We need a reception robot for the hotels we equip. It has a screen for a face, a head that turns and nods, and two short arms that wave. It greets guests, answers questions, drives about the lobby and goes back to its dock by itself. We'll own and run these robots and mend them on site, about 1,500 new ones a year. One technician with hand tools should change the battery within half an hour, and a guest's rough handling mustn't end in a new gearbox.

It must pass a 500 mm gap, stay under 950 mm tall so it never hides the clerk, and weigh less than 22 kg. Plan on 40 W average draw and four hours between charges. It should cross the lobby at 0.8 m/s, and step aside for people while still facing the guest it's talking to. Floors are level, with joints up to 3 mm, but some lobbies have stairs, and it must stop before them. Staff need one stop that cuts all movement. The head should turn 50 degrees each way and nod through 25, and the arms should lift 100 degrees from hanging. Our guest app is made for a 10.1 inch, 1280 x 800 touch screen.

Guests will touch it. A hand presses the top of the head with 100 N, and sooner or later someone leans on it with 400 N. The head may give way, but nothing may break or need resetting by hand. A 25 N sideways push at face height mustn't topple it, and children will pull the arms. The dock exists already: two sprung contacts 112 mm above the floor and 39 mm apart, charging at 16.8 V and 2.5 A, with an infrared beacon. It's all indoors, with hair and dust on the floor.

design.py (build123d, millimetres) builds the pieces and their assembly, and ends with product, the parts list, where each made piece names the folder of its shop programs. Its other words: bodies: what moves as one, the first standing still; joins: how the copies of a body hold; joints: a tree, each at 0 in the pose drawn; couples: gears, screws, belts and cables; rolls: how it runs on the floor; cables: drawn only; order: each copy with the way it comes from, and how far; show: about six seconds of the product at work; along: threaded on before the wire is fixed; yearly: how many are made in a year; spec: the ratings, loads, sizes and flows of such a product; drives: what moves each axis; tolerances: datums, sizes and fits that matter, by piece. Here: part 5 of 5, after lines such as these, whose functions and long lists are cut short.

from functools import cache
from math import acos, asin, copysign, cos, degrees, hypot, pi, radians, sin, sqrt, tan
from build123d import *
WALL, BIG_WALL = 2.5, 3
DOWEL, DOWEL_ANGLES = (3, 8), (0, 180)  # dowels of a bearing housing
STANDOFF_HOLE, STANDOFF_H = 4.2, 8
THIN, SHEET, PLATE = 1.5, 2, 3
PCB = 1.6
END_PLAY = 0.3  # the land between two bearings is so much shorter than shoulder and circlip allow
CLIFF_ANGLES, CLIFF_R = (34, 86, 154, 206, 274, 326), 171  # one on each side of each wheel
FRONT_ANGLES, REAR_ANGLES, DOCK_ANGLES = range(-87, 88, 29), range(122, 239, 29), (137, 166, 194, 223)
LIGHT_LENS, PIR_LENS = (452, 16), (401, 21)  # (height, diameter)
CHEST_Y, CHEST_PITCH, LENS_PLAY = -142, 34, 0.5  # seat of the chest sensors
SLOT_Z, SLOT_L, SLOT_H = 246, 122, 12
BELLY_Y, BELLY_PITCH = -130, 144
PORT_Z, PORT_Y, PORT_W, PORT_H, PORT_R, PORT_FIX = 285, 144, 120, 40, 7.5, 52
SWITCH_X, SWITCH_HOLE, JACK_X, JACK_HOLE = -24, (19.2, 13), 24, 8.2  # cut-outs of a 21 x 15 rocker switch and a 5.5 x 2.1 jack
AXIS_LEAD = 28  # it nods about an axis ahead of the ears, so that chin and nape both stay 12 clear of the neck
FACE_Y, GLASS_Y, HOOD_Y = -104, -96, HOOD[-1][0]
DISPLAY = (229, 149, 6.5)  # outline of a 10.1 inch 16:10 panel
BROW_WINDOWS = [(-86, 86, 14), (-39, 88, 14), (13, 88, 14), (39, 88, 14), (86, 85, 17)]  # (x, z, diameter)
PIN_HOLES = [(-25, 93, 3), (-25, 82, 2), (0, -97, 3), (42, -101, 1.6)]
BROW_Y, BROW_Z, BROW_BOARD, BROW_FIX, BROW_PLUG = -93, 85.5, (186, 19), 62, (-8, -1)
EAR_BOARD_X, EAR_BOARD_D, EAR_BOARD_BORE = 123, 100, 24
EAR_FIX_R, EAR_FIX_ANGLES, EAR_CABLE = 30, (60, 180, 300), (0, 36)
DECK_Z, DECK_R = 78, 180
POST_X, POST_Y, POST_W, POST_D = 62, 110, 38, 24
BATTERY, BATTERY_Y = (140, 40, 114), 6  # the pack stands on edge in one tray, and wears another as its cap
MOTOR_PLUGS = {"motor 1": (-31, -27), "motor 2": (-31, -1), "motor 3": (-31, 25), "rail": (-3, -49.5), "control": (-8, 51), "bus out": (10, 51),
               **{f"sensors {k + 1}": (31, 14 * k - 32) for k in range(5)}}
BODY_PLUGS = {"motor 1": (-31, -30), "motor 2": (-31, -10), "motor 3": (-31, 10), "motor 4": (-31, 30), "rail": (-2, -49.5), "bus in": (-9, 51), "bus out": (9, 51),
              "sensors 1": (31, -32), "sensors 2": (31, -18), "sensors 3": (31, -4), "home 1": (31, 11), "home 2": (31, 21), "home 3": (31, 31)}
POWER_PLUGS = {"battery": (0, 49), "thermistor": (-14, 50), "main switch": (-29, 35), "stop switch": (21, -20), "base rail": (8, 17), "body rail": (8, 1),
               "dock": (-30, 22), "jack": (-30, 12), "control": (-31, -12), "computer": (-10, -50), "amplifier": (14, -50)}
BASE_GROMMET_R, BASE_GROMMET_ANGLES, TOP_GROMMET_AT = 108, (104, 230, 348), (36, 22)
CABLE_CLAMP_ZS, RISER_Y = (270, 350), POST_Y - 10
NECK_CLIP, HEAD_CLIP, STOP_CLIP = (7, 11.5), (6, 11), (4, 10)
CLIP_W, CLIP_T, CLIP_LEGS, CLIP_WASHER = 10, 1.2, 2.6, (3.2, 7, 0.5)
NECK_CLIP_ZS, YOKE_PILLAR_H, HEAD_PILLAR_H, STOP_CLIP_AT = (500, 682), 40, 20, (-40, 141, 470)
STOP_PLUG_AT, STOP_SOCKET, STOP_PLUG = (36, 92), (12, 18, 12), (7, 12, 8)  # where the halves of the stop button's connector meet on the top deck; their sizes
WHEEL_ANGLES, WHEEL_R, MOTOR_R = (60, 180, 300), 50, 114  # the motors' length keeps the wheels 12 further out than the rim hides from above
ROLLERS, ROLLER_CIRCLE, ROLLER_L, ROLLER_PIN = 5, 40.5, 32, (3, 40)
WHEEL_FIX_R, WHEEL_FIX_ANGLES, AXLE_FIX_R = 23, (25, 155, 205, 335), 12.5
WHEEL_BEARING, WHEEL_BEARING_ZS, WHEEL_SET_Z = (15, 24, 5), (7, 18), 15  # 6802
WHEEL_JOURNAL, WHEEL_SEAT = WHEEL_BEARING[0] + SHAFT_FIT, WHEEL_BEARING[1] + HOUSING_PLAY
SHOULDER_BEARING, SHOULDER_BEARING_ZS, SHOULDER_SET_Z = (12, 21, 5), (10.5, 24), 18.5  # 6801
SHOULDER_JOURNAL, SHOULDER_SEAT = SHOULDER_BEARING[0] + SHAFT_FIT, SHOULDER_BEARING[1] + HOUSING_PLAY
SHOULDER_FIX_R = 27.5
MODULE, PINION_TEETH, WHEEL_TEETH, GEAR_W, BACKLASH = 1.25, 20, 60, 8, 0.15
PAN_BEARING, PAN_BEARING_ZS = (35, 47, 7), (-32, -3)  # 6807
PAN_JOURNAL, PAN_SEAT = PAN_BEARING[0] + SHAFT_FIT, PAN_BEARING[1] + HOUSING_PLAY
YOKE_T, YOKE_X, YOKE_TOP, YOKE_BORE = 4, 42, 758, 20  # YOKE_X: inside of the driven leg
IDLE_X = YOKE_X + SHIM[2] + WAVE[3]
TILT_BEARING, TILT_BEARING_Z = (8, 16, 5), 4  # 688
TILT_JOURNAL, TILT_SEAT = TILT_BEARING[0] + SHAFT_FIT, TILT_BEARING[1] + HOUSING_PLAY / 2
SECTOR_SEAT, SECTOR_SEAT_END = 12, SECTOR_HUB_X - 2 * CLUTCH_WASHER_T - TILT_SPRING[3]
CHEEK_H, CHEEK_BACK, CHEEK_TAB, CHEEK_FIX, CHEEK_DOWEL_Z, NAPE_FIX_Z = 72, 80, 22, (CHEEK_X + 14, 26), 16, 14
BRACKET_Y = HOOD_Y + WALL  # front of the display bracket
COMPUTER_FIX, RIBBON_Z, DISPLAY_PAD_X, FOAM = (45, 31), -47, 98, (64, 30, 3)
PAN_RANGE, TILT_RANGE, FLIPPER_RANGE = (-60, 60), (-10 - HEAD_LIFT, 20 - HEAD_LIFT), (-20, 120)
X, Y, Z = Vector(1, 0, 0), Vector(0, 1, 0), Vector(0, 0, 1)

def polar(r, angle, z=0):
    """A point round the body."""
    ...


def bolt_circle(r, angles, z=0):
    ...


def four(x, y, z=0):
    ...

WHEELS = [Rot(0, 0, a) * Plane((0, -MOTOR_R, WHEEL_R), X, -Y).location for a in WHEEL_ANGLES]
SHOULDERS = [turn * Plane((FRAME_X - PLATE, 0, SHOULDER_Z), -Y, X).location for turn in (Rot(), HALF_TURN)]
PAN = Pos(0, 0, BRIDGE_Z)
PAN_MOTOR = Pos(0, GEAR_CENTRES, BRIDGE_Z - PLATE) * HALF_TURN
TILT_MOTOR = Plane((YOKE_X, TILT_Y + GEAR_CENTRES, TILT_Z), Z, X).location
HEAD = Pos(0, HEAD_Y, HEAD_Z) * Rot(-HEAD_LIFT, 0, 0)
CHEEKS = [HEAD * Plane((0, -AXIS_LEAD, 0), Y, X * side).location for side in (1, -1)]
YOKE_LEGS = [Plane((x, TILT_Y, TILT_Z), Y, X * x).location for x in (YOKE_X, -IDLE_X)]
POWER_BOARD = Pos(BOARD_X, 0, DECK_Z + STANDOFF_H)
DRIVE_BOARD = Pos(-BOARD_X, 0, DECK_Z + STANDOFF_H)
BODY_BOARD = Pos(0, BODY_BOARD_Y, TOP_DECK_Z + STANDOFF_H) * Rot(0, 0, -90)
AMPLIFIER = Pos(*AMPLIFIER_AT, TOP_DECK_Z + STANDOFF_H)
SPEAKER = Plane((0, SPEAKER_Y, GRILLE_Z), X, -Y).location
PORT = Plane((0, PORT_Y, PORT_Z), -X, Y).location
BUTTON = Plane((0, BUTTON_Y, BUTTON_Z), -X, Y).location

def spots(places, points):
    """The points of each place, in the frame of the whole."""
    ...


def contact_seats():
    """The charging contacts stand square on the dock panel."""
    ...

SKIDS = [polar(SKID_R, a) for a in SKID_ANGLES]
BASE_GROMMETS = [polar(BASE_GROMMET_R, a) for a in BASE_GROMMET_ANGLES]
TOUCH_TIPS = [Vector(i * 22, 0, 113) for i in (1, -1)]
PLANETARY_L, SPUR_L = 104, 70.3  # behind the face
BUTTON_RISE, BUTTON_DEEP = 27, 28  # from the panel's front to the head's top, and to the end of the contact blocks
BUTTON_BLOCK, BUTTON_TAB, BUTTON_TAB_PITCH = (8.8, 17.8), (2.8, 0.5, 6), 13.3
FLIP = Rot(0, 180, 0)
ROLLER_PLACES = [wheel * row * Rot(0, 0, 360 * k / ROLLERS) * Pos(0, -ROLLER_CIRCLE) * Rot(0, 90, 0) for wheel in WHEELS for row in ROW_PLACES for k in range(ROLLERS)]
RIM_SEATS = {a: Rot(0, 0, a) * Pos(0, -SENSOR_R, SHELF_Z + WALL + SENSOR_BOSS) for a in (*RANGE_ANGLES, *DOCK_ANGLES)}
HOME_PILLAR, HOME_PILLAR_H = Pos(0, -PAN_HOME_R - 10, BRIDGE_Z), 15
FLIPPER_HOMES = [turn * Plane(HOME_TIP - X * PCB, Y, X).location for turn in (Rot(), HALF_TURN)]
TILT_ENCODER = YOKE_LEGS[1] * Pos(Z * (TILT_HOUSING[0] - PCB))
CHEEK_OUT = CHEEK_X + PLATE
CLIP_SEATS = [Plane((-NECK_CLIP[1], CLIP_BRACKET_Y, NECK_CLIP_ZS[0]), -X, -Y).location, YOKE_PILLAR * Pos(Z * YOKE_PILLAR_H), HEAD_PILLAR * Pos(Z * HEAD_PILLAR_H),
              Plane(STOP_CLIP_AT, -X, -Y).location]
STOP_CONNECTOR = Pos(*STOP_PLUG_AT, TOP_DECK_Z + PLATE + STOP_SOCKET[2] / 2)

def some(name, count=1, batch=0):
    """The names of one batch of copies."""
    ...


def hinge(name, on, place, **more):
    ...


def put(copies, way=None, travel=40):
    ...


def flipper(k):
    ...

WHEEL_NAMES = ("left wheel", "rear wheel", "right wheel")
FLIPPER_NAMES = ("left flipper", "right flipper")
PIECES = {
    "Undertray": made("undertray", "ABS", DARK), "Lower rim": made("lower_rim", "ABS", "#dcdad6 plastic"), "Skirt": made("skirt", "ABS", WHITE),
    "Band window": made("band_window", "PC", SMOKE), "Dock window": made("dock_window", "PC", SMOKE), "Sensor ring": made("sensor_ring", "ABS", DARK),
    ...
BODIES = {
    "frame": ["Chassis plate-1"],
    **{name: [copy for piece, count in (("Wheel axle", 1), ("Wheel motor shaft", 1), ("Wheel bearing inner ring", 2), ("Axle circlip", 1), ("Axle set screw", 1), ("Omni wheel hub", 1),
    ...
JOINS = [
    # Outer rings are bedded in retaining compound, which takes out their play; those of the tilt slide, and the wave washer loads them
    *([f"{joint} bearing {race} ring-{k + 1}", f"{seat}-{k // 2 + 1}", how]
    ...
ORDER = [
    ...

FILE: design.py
    *flipper(0), *flipper(1), put(some("Skid", len(SKIDS)), -Z), put(some("Skid screw", len(SKIDS)), -Z), put("Undertray-1", -Z, 60), put(some("Undertray screw", 6), -Z),
]


def cable(d, colour, *route, body="frame"):
    """A cable through the corners of its route, each bent to 3.5 d; a name in the route changes the body that carries it."""
    corners = []
    for stop in route:
        if isinstance(stop, str):
            body = stop
        else:
            corners.append((body, Vector(stop)))
    ways = [(b - a).normalized() for (_, a), (_, b) in zip(corners, corners[1:])]
    through = [[*corners[0], ways[0]]]
    for (body, p), before, after in zip(corners[1:], ways, ways[1:]):
        reach = 3.5 * d * tan(radians(before.get_angle(after)) / 2)
        through += [[body, p - before * reach, before], [body, p + after * reach, after]] if reach > 0.5 else [[body, p, after]]
    return {"d": d, "finish": f"{colour} plastic", "through": [*through, [*corners[-1], ways[-1]]]}


def lead(board, plug, z):
    """From a socket straight up to a height."""
    foot = (board * Pos(*plug[:2], PCB + sum(plug[2:]))).position
    return [foot, Vector(foot.X, foot.Y, z)]


def top_grommet(angle, low, high):
    """Up through the top deck: round the grommet's edge, or without an angle through its middle."""
    return [Vector(TOP_GROMMET_AT) + (Z * z if angle is None else polar(7, angle, z)) for z in (low, high)]


def riser(x, angle, high):
    """Up the channel of the rear left post, and through the top deck."""
    return [(POST_X + x, RISER_Y, 250), (POST_X + x, RISER_Y, 370), *top_grommet(angle, 425, high)]


def neck_way(d, angle, low, high):
    """Through the clip on the frame, up the hollow pan shaft, where the cable twists, and through the clip on the yoke."""
    r = (NECK_CLIP[0] - d) / 2
    lower, upper = (spots([seat], [(-NECK_CLIP[1], 0, NECK_CLIP[0] / 2 + CLIP_T)])[0] + polar(r, angle) for seat in CLIP_SEATS[:2])
    return [(lower.X, lower.Y, low), lower, "neck", upper, (upper.X, upper.Y, high)]


def computer_lead(x, z, y=-52):
    """From a socket of the computer straight back, in the head's coordinates."""
    return [(x, BRACKET_Y + STANDOFF_H + PCB + 6, z), (x, y, z)]


def tilt_loop(d, angle, socket):
    """In a bow over the tilt axis, down through the clip in the head, and on to a lower socket of the computer."""
    x, y, _ = polar((HEAD_CLIP[0] - d) / 2, angle) + (HEAD_CLIP[1] - COMPUTER_FIX[0], BRACKET_Y + STANDOFF_H + PCB + HEAD_PILLAR_H + CLIP_T + HEAD_CLIP[0] / 2)
    return ["head", *spots([HEAD], [(x + 30, y + 28, 54), (x, y, 54), (x, y, 18), *computer_lead(socket, -COMPUTER_FIX[1], y)[::-1]])]


def port_lead(x, depth, plug, z):
    """From the port cover, in a loop that hangs beside the battery, to the power board."""
    start = spots([PORT], [(x, 0, -depth)])[0]
    lane = copysign(BATTERY[1] / 2 + 11, start.X)
    return [start, (start.X, 100, PORT_Z), (lane, 100, 155), (lane, 68, 155), (lane, 68, z), *lead(POWER_BOARD, POWER_PLUGS[plug], z)[::-1]]


def head_cable(d, colour, *route):
    return cable(d, colour, *spots([HEAD], route), body="head")


def rim_lead(angle, side):
    """From one half of a rim sensor's socket straight up."""
    return spots([RIM_SEATS[angle]], [(side * 2.5, -12.5, z) for z in (8, 21)])


def cliff_lead(angle, side):
    """From one half of a cliff sensor's socket straight inward."""
    return [polar(CLIFF_R - r, angle, DECK_Z - 8) + polar(side * 2.5, angle + 90) for r in (11, 26)]


def base_grommet(k, low, high, shift=(0, 0)):
    return [BASE_GROMMETS[k] + Vector(*shift, z) for z in (low, high)]


def round_pack(left, right, z):
    """Across in front of the battery, which so lifts out freely."""
    return [(x, 5 + POST_D - POST_Y, z) for x in (left, right)]


# Rails. The pack gives 14.4 V, 15 Ah through an XT60 plug; 16 A with everything at its limit.
#   Battery rail, 14.4 V, 5 A fuse, behind the main switch, which carries 2.5 A: amplifier (1.5 A fuse), logic of motor and body board (1 A fuse), 5 V converter.
#   Motor rail, 14.4 V, 13.4 A at most, 15 A fuse, behind soft-start transistors and a 16 A relay; the duty is held to a mean of 12 V, 71% on a full pack.
#   5 V, 3 A from the power board: computer, and through it display, cameras, ear boards, touch sensor, and 3.3 V for the brow board.
#   5 V, 1 A and 3.3 V on motor and body board: their sensors, encoders and controllers. Each I2C branch hangs on a bus switch, and is pulled up to 5 V.
# Stop. One contact of the button lies in the coil of the relay and the gates of the transistors, either of which cuts all seven drives. The relay's back contact then
#   lays the motor rail on a resistor, which brakes the wheels. The motor board reads the other contact, and must enable the rail anew; both boards sense the rail.
# Charge, at 16.8 V, 2.5 A through the dock contacts or the jack, each behind a diode, and a 4 A fuse, to the pack's side of the main switch: the motor board measures
#   the charger and the pack's thermistor, and only then closes the charge switch. With the main switch off the charger feeds the logic alone, and the relay's coil is dead.
# Motor board: bridges 1 to 3 (limited to 3.2 A, fed by an XT30 plug) drive the wheels, each by a six-core cable with its encoder. Its five I2C branches take
#   the front cliff sensors with the belly bar, the left cliff sensors, the front range sensors, the right cliff sensors, and the rear range sensors with the dock receivers.
# Body board: bridges 1 and 4 drive the flippers (1.1 A) and 3 the pan (1 A), each with six cores and a home switch;
#   bridge 2 drives the tilt (0.7 A), whose worm holds the head; tilt encoder, light and presence sensors on its three I2C branches.
# CAN joins both boards and the computer. There is no holding brake and no fan: the robot is for level floors.
# The cliff sensors see the floor 89 or more ahead of the wheels, whichever way it goes. From 0.5 m/s it stops in 73; it goes faster only forward,
#   where the belly bar's middle beam meets the floor 500 ahead of the wheels, and stops from 0.97 m/s in 254. It speeds up and slows down at 2 m/s2 at most.
CABLES = [
    # Supply
    *(cable(d, colour, (BATTERY[1] / 2, POWER_PLUGS[plug][1], z), *lead(POWER_BOARD, POWER_PLUGS[plug], z)[::-1]) for d, colour, plug, z in ((5.5, "red", "battery", 170), (2, "white", "thermistor", 160))),
    cable(4, "red", *port_lead(SWITCH_X, 15, "main switch", 250)), cable(3.5, "black", *port_lead(JACK_X, 11, "jack", 240)),
    *(cable(2, colour, *spots([seat * FLIP], [(0, y, BIG_WALL + 4) for y in (12, 24)]), (36 + side * 1.5, 120, 134), (38 + side * 1.5, 36, 134),
            *(p - Y * side * 1.25 for p in lead(POWER_BOARD, POWER_PLUGS["dock"], 125)[::-1])) for seat, colour, side in zip(contact_seats(), ("red", "black"), (1, -1))),
    cable(5, "red", *lead(POWER_BOARD, POWER_PLUGS["base rail"], 140), *round_pack(52, -40, 140), *lead(DRIVE_BOARD, MOTOR_PLUGS["rail"], 140)[::-1]),
    cable(5, "red", *lead(POWER_BOARD, POWER_PLUGS["body rail"], 175), (85, 30, 205), *riser(11.5, 100, 497), (30, -50, 497), *lead(BODY_BOARD, BODY_PLUGS["rail"], 497)[::-1]),
    cable(3, "orange", *lead(POWER_BOARD, POWER_PLUGS["amplifier"], 190), *riser(-1, 210, 481), *lead(AMPLIFIER, (11, -13, 7), 481)[::-1]),
    cable(4, "orange", *lead(POWER_BOARD, POWER_PLUGS["computer"], 197), *riser(-6.5, 155, 479), *neck_way(4, 120, 479, 695), *tilt_loop(4, 270, -30)),
    # Stop button, and the motor board's control of the power board
    cable(4, "yellow", *lead(POWER_BOARD, POWER_PLUGS["stop switch"], 205), *riser(5, None, 478), *spots([STOP_CONNECTOR], [Y * -36, Y * -STOP_SOCKET[1]])),
    cable(4, "yellow", *spots([STOP_CONNECTOR], [Y * STOP_PLUG[1], Y * 42, (0, 42, -132)]),
          *spots(CLIP_SEATS[3:], [(-STOP_CLIP[1], y, STOP_CLIP[0] / 2 + CLIP_T + z) for y, z in ((145, 0), (-27, 0), (-27, 36))]),
          *spots([BUTTON], [(-BUTTON_BLOCK[0] / 2, -BUTTON_TAB_PITCH / 2, -BUTTON_DEEP - z) for z in (26, BUTTON_TAB[2])])),
    cable(4, "grey", *lead(POWER_BOARD, POWER_PLUGS["control"], 122), *round_pack(32, -42, 122), *lead(DRIVE_BOARD, MOTOR_PLUGS["control"], 122)[::-1]),
    # CAN and sound
    cable(2.5, "green", *lead(DRIVE_BOARD, MOTOR_PLUGS["bus out"], 115), *round_pack(38, -52, 115)[::-1], (40, -30, 170), *riser(-12, 45, 478), *lead(BODY_BOARD, BODY_PLUGS["bus in"], 478)[::-1]),
    cable(2.5, "green", *lead(BODY_BOARD, BODY_PLUGS["bus out"], 485), *neck_way(2.5, 8, 485, 695), *tilt_loop(2.5, 45, -15)),
    cable(2.5, "grey", *lead(AMPLIFIER, (0, -13, 7), 485), (-30, -2, 485), *neck_way(2.5, 232, 485, 695), *tilt_loop(2.5, 135, 15)),
    cable(3, "grey", *spots([SPEAKER], [(0, -32, -21.5), (0, -32, -45), (0, 0, -75), (0, 0, -135)]), *top_grommet(260, 420, 490), *lead(AMPLIFIER, (-11, -13, 7), 490)[::-1]),
    # Motors with their encoders
    *(cable(4, "black", *spots([wheel], [(x, 0, 7 - PLANETARY_L) for x in (21, 45)]), *base_grommet(k, WHEEL_R, z, (2, 0)), *way, *lead(DRIVE_BOARD, MOTOR_PLUGS[plug], z)[::-1])
      for k, (wheel, plug, z, way) in enumerate(zip(WHEELS, ("motor 2", "motor 3", "motor 1"), (131, 131, 160), (round_pack(98, -72, 131), [], [])))),
    *(cable(4, "black", *spots([place], [(0, -18, -67), (0, -18, -90)]), *lead(BODY_BOARD, BODY_PLUGS[plug], 478)[::-1]) for place, plug in zip(SHOULDERS, ("motor 4", "motor 1"))),
    cable(4, "black", *spots([PAN_MOTOR], [(0, -18, -67), (0, -18, -88)]), (6, 25, 466), *lead(BODY_BOARD, BODY_PLUGS["motor 3"], 492)[::-1]),
    *(cable(1.6, colour, *(p + X * (side - 4) * 1.25 for p in lead(BODY_BOARD, BODY_PLUGS["motor 2"], 478)), *neck_way(1.6, 120 - side * 64, 480, 700),
            *spots([TILT_MOTOR], [(-25, 18 + side, -43), (-97.5, side * 10.4, -43), (-97.5, side * 10.4, -17.9)])) for colour, side in (("red", 1), ("black", -1))),
    cable(2.5, "blue", *lead(BODY_BOARD, BODY_PLUGS["sensors 1"], 484), *neck_way(2.5, 300, 484, 695), *spots([TILT_ENCODER], [(0, 11, -22), (0, 11, -5)])),
    # Home switches
    *(cable(2, "yellow", *spots([place], [(0, -12, 3), (0, -30, 3)]), *top_grommet(angle, 405, 474), (x, -8, 474), *lead(BODY_BOARD, BODY_PLUGS[plug], 476)[::-1])
      for place, angle, x, plug in zip(FLIPPER_HOMES, (355, 310), (23, 18), ("home 2", "home 1"))),
    cable(2, "yellow", *spots([HOME_PILLAR], [(3.5, -9.5, 18), (14, -9.5, 18), (31, -34, 8), (31, -34, -30)]), *lead(BODY_BOARD, BODY_PLUGS["home 3"], 495)[::-1]),
    # Sensors of the base and the chest: four cores each, for 5 V, ground and I2C
    *(cable(3, "blue", *rim_lead(a, 1), *rim_lead(b, -1)[::-1]) for angles in (FRONT_ANGLES, sorted((*REAR_ANGLES, *DOCK_ANGLES))) for a, b in zip(angles, angles[1:])),
    cable(3, "blue", *rim_lead(FRONT_ANGLES[0], -1), (-110, -38, 148), *lead(DRIVE_BOARD, MOTOR_PLUGS["sensors 3"], 148)[::-1]),
    cable(3, "blue", *rim_lead(REAR_ANGLES[-1], 1), (-105, 45, 148), *lead(DRIVE_BOARD, MOTOR_PLUGS["sensors 5"], 148)[::-1]),
    *(cable(2, "blue", *cliff_lead(CLIFF_ANGLES[k - 1], 1), *cliff_lead(CLIFF_ANGLES[k], -1)[::-1]) for k in (0, 2, 4)),
    *(cable(2, "blue", *cliff_lead(CLIFF_ANGLES[2 * k + 1], -1), *base_grommet(k, DECK_Z - 16, 153, (-2, 0)), *way, *lead(DRIVE_BOARD, MOTOR_PLUGS[plug], 153)[::-1])
      for k, (plug, way) in enumerate((("sensors 2", round_pack(94, -38, 153)), ("sensors 4", []), ("sensors 1", [])))),
    cable(3, "blue", (20, BELLY_Y + PCB + 6, SLOT_Z), (20, -100, SLOT_Z), (-34, -80, 215), *lead(DRIVE_BOARD, MOTOR_PLUGS["sensors 1"], 175)[::-1]),
    *(cable(3, "blue", (0, CHEST_Y + PCB + 6, z), (0, -121, z), (x, -120, z + 22), (x, -120, 492), *lead(BODY_BOARD, BODY_PLUGS[plug], 492)[::-1])
      for (z, _), x, plug in ((LIGHT_LENS, 0, "sensors 3"), (PIR_LENS, -14, "sensors 2"))),
    # In the head: display, brow board, cameras, ears, touch sensor, microphone, antenna
    head_cable(1, "white", (0, GLASS_Y + DISPLAY[2], RIBBON_Z), (0, -62, RIBBON_Z), *computer_lead(0, -COMPUTER_FIX[1], -62)[::-1]),
    head_cable(3.5, "grey", *((BROW_PLUG[0], y, BROW_Z + BROW_PLUG[1]) for y in (BROW_Y + PCB, -52)), *computer_lead(-15, COMPUTER_FIX[1])[::-1]),
    *(head_cable(0.5, "orange", (x - 3, BROW_Y - 2, z + 4.25), (x - 3, BROW_Y - 2, z + 11), (x - 3, -62, z + 11), *computer_lead(socket, COMPUTER_FIX[1], -62)[::-1])
      for (x, z, _), socket in zip(BROW_WINDOWS[2:4], (15, 30))),
    *(head_cable(2.5, "blue", *((side * x, y, -side * z) for x, y, z in ((EAR_BOARD_X, *EAR_CABLE), (100, *EAR_CABLE), (85, -74, 46), (lane, -74, 46), (lane, -64, 17))),
                 *computer_lead(side * COMPUTER_FIX[0], 0, -62)[::-1]) for side, lane in ((1, 45), (-1, 58))),
    head_cable(2, "yellow", (0, -8, TOUCH_TIPS[0].Z - PCB - 4), (0, -8, 75), *computer_lead(0, COMPUTER_FIX[1])[::-1]),
    head_cable(1.6, "grey", *((0, y, PIN_HOLES[2][1]) for y in (FACE_Y + WALL + 2.7, -72)), *computer_lead(30, -COMPUTER_FIX[1], -60)[::-1]),
    head_cable(1.1, "black", (-64, BRACKET_Y + 0.5, -85), (-64, -70, -85), (-38, -64, -20), (-38, BRACKET_Y + STANDOFF_H + PCB, -20)),
]


def jig_holes(points, zone):
    return [{"at": p, "size": "H7", "position": zone} for p in points]


def motor_seats(places, dowel_r, zone):
    """The pilot bore of each motor, and the dowel holes of its housing."""
    return {"general": "ISO 2768-mK", "features": jig_holes(spots(places, [Z * PLATE / 2, *bolt_circle(dowel_r, DOWEL_ANGLES, PLATE / 2)]), zone)}


def bearing_seats(d, zs, grade, faces, dowel_r=0):
    """The seats of the rings, the faces as (radius, z) that set their end play, and the dowel holes that centre a housing on its motor."""
    features = [{"at": [d / 2, 0, z + 2], "size": grade, "ra": 0.8} for z in zs] + [{"at": [r, 0, z], "place": 0.05} for r, z in faces]
    if dowel_r:
        features += jig_holes(bolt_circle(dowel_r, DOWEL_ANGLES, PLATE + 2), 0.04)
    return {"general": "ISO 2768-mK", "features": features}


def housing_seats(d, zs, width, dowel_r=0):
    return bearing_seats(d, zs, "JS7", [(d / 2 - 0.5, z) for z in (zs[0] + width + END_PLAY, zs[1])], dowel_r)


def shaft_seats(d, zs, width):
    return bearing_seats(d, zs[:1], "js6", [(d / 2 - 0.1, zs[0]), (d / 2 + 0.5, zs[1] + width)])


TOLERANCES = {
    "Wheel bracket": motor_seats([Pos()], WHEEL_FIX_R, 0.05), "Shoulder bridge": motor_seats(SHOULDERS, SHOULDER_FIX_R, 0.08),
    "Wheel bearing housing": housing_seats(WHEEL_SEAT, WHEEL_BEARING_ZS, WHEEL_BEARING[2], WHEEL_FIX_R), "Wheel axle": shaft_seats(WHEEL_JOURNAL, WHEEL_BEARING_ZS, WHEEL_BEARING[2]),
    "Shoulder bearing housing": housing_seats(SHOULDER_SEAT, SHOULDER_BEARING_ZS, SHOULDER_BEARING[2], SHOULDER_FIX_R),
    "Shoulder shaft": shaft_seats(SHOULDER_JOURNAL, SHOULDER_BEARING_ZS, SHOULDER_BEARING[2]),
    "Pan bearing housing": housing_seats(PAN_SEAT, PAN_BEARING_ZS, PAN_BEARING[2]), "Pan shaft": shaft_seats(PAN_JOURNAL, PAN_BEARING_ZS, PAN_BEARING[2]),
    "Yoke": {"general": "ISO 2768-mK", "features": jig_holes(spots(YOKE_LEGS, [Vector(YOKE_BORE, 0, YOKE_T) / 2]), 0.05)},
    "Display bracket": {"general": "ISO 2768-mK", "features": jig_holes([(p.X, BRACKET_Y + PLATE / 2, p.Y) for p in four(CHEEK_FIX[0], CHEEK_DOWEL_Z)], 0.07)},
    "Head cheek": {"general": "ISO 2768-mK", "features": jig_holes([(BRACKET_Y + AXIS_LEAD + 1.5 * PLATE, j * CHEEK_DOWEL_Z, CHEEK_FIX[0]) for j in (1, -1)], 0.05)},
    "Tilt bearing housing": bearing_seats(TILT_SEAT, [TILT_BEARING_Z], "JS7", []), "Tilt pivot": bearing_seats(TILT_JOURNAL, [IDLE_X + TILT_BEARING_Z], "js6", [(5, SECTOR_SEAT_END), (8, CHEEK_OUT)]),
}

product = {
    "name": "Hotel reception service robot",
    "yearly": 1500,
    "pieces": PIECES,
    "bodies": BODIES,
    "joins": JOINS,
    "joints": [
        *(hinge(name, "frame", place) for name, place in zip(WHEEL_NAMES, WHEELS)),
        *(hinge(f"roller {k + 1}", WHEEL_NAMES[k // (2 * ROLLERS)], place) for k, place in enumerate(ROLLER_PLACES)),
        *(hinge(name, "frame", place, axis=-X, range=FLIPPER_RANGE) for name, place in zip(FLIPPER_NAMES, SHOULDERS)),  # no hard stop: after a slip the home switch finds zero again
        hinge("head pan", "frame", PAN, moves="neck", range=PAN_RANGE),
        hinge("head tilt", "neck", CHEEKS[0], moves="head", axis=-X, range=TILT_RANGE),
        hinge("pan pinion", "frame", PAN_MOTOR),
        hinge("tilt pinion", "neck", TILT_MOTOR),
    ],
    "couples": [{"follows": "pan pinion", "drive": "head pan", "ratio": -WHEEL_TEETH / PINION_TEETH, "between": ["Pinion-1", "Pan gear-1"]},
                {"follows": "tilt pinion", "drive": "head tilt", "ratio": WHEEL_TEETH / PINION_TEETH, "between": ["Tilt pinion-1", "Tilt sector-1"]}],
    "drives": [
        *({"joint": name, "by": [f"Wheel motor-{k + 1}", f"Wheel motor shaft-{k + 1}"], "rated": 0.9, "peak": 1.3, "speed": 960} for k, name in enumerate(WHEEL_NAMES)),
        *({"joint": name, "by": [f"Gear motor-{k + 1}", f"Gear motor shaft-{k + 1}"], "rated": 0.7, "peak": 1, "speed": 90} for k, name in enumerate(FLIPPER_NAMES)),  # the clutch slips just above the peak
        {"joint": "head pan", "by": ["Gear motor-3", "Gear motor shaft-3"], "rated": 1.7, "peak": 2.6, "speed": 60},  # rated by the 50 N that the motor's shaft takes sideways
        {"joint": "head tilt", "by": ["Tilt motor-1", "Tilt motor shaft-1"], "rated": 1.35, "peak": 2.7, "speed": 45},
    ],
    # The base also moves sideways and turns on the spot
    "rolls": {"along": [0, -1, 0], "wheels": [[name, *some("Omni roller", 2 * ROLLERS, k)] for k, name in enumerate(WHEEL_NAMES)]},
    "tolerances": TOLERANCES,
    "cables": CABLES,
    "order": ORDER,
    "show": [
        {"move": {"roll": 300}, "seconds": 1.5},
        {"light": True, "move": {"head pan": 45, "head tilt": 12}, "seconds": 1},
        {"move": {"left flipper": 110, "right flipper": 60, "head tilt": -14}, "seconds": 1.3},
        {"move": {"left flipper": 50, "right flipper": 110, "head pan": -35, "head tilt": 8}, "seconds": 1.4},
        {"move": {"left flipper": 0, "right flipper": 0, "head pan": 0, "head tilt": 0, "roll": 0}, "seconds": 1.5},
    ],
    "spec": {"size": [421, None, 848], "grams": 19000, "volts": 14.4, "watts": 40, "run_hours": 4,
             "loads": [{"on": "Crown insert-1", "newtons": 100, "way": [0, 0, -1]}, {"on": "Crown insert-1", "newtons": 400, "way": [0, 0, -1]}]},  # a hand on the head; a guest who leans on it
}
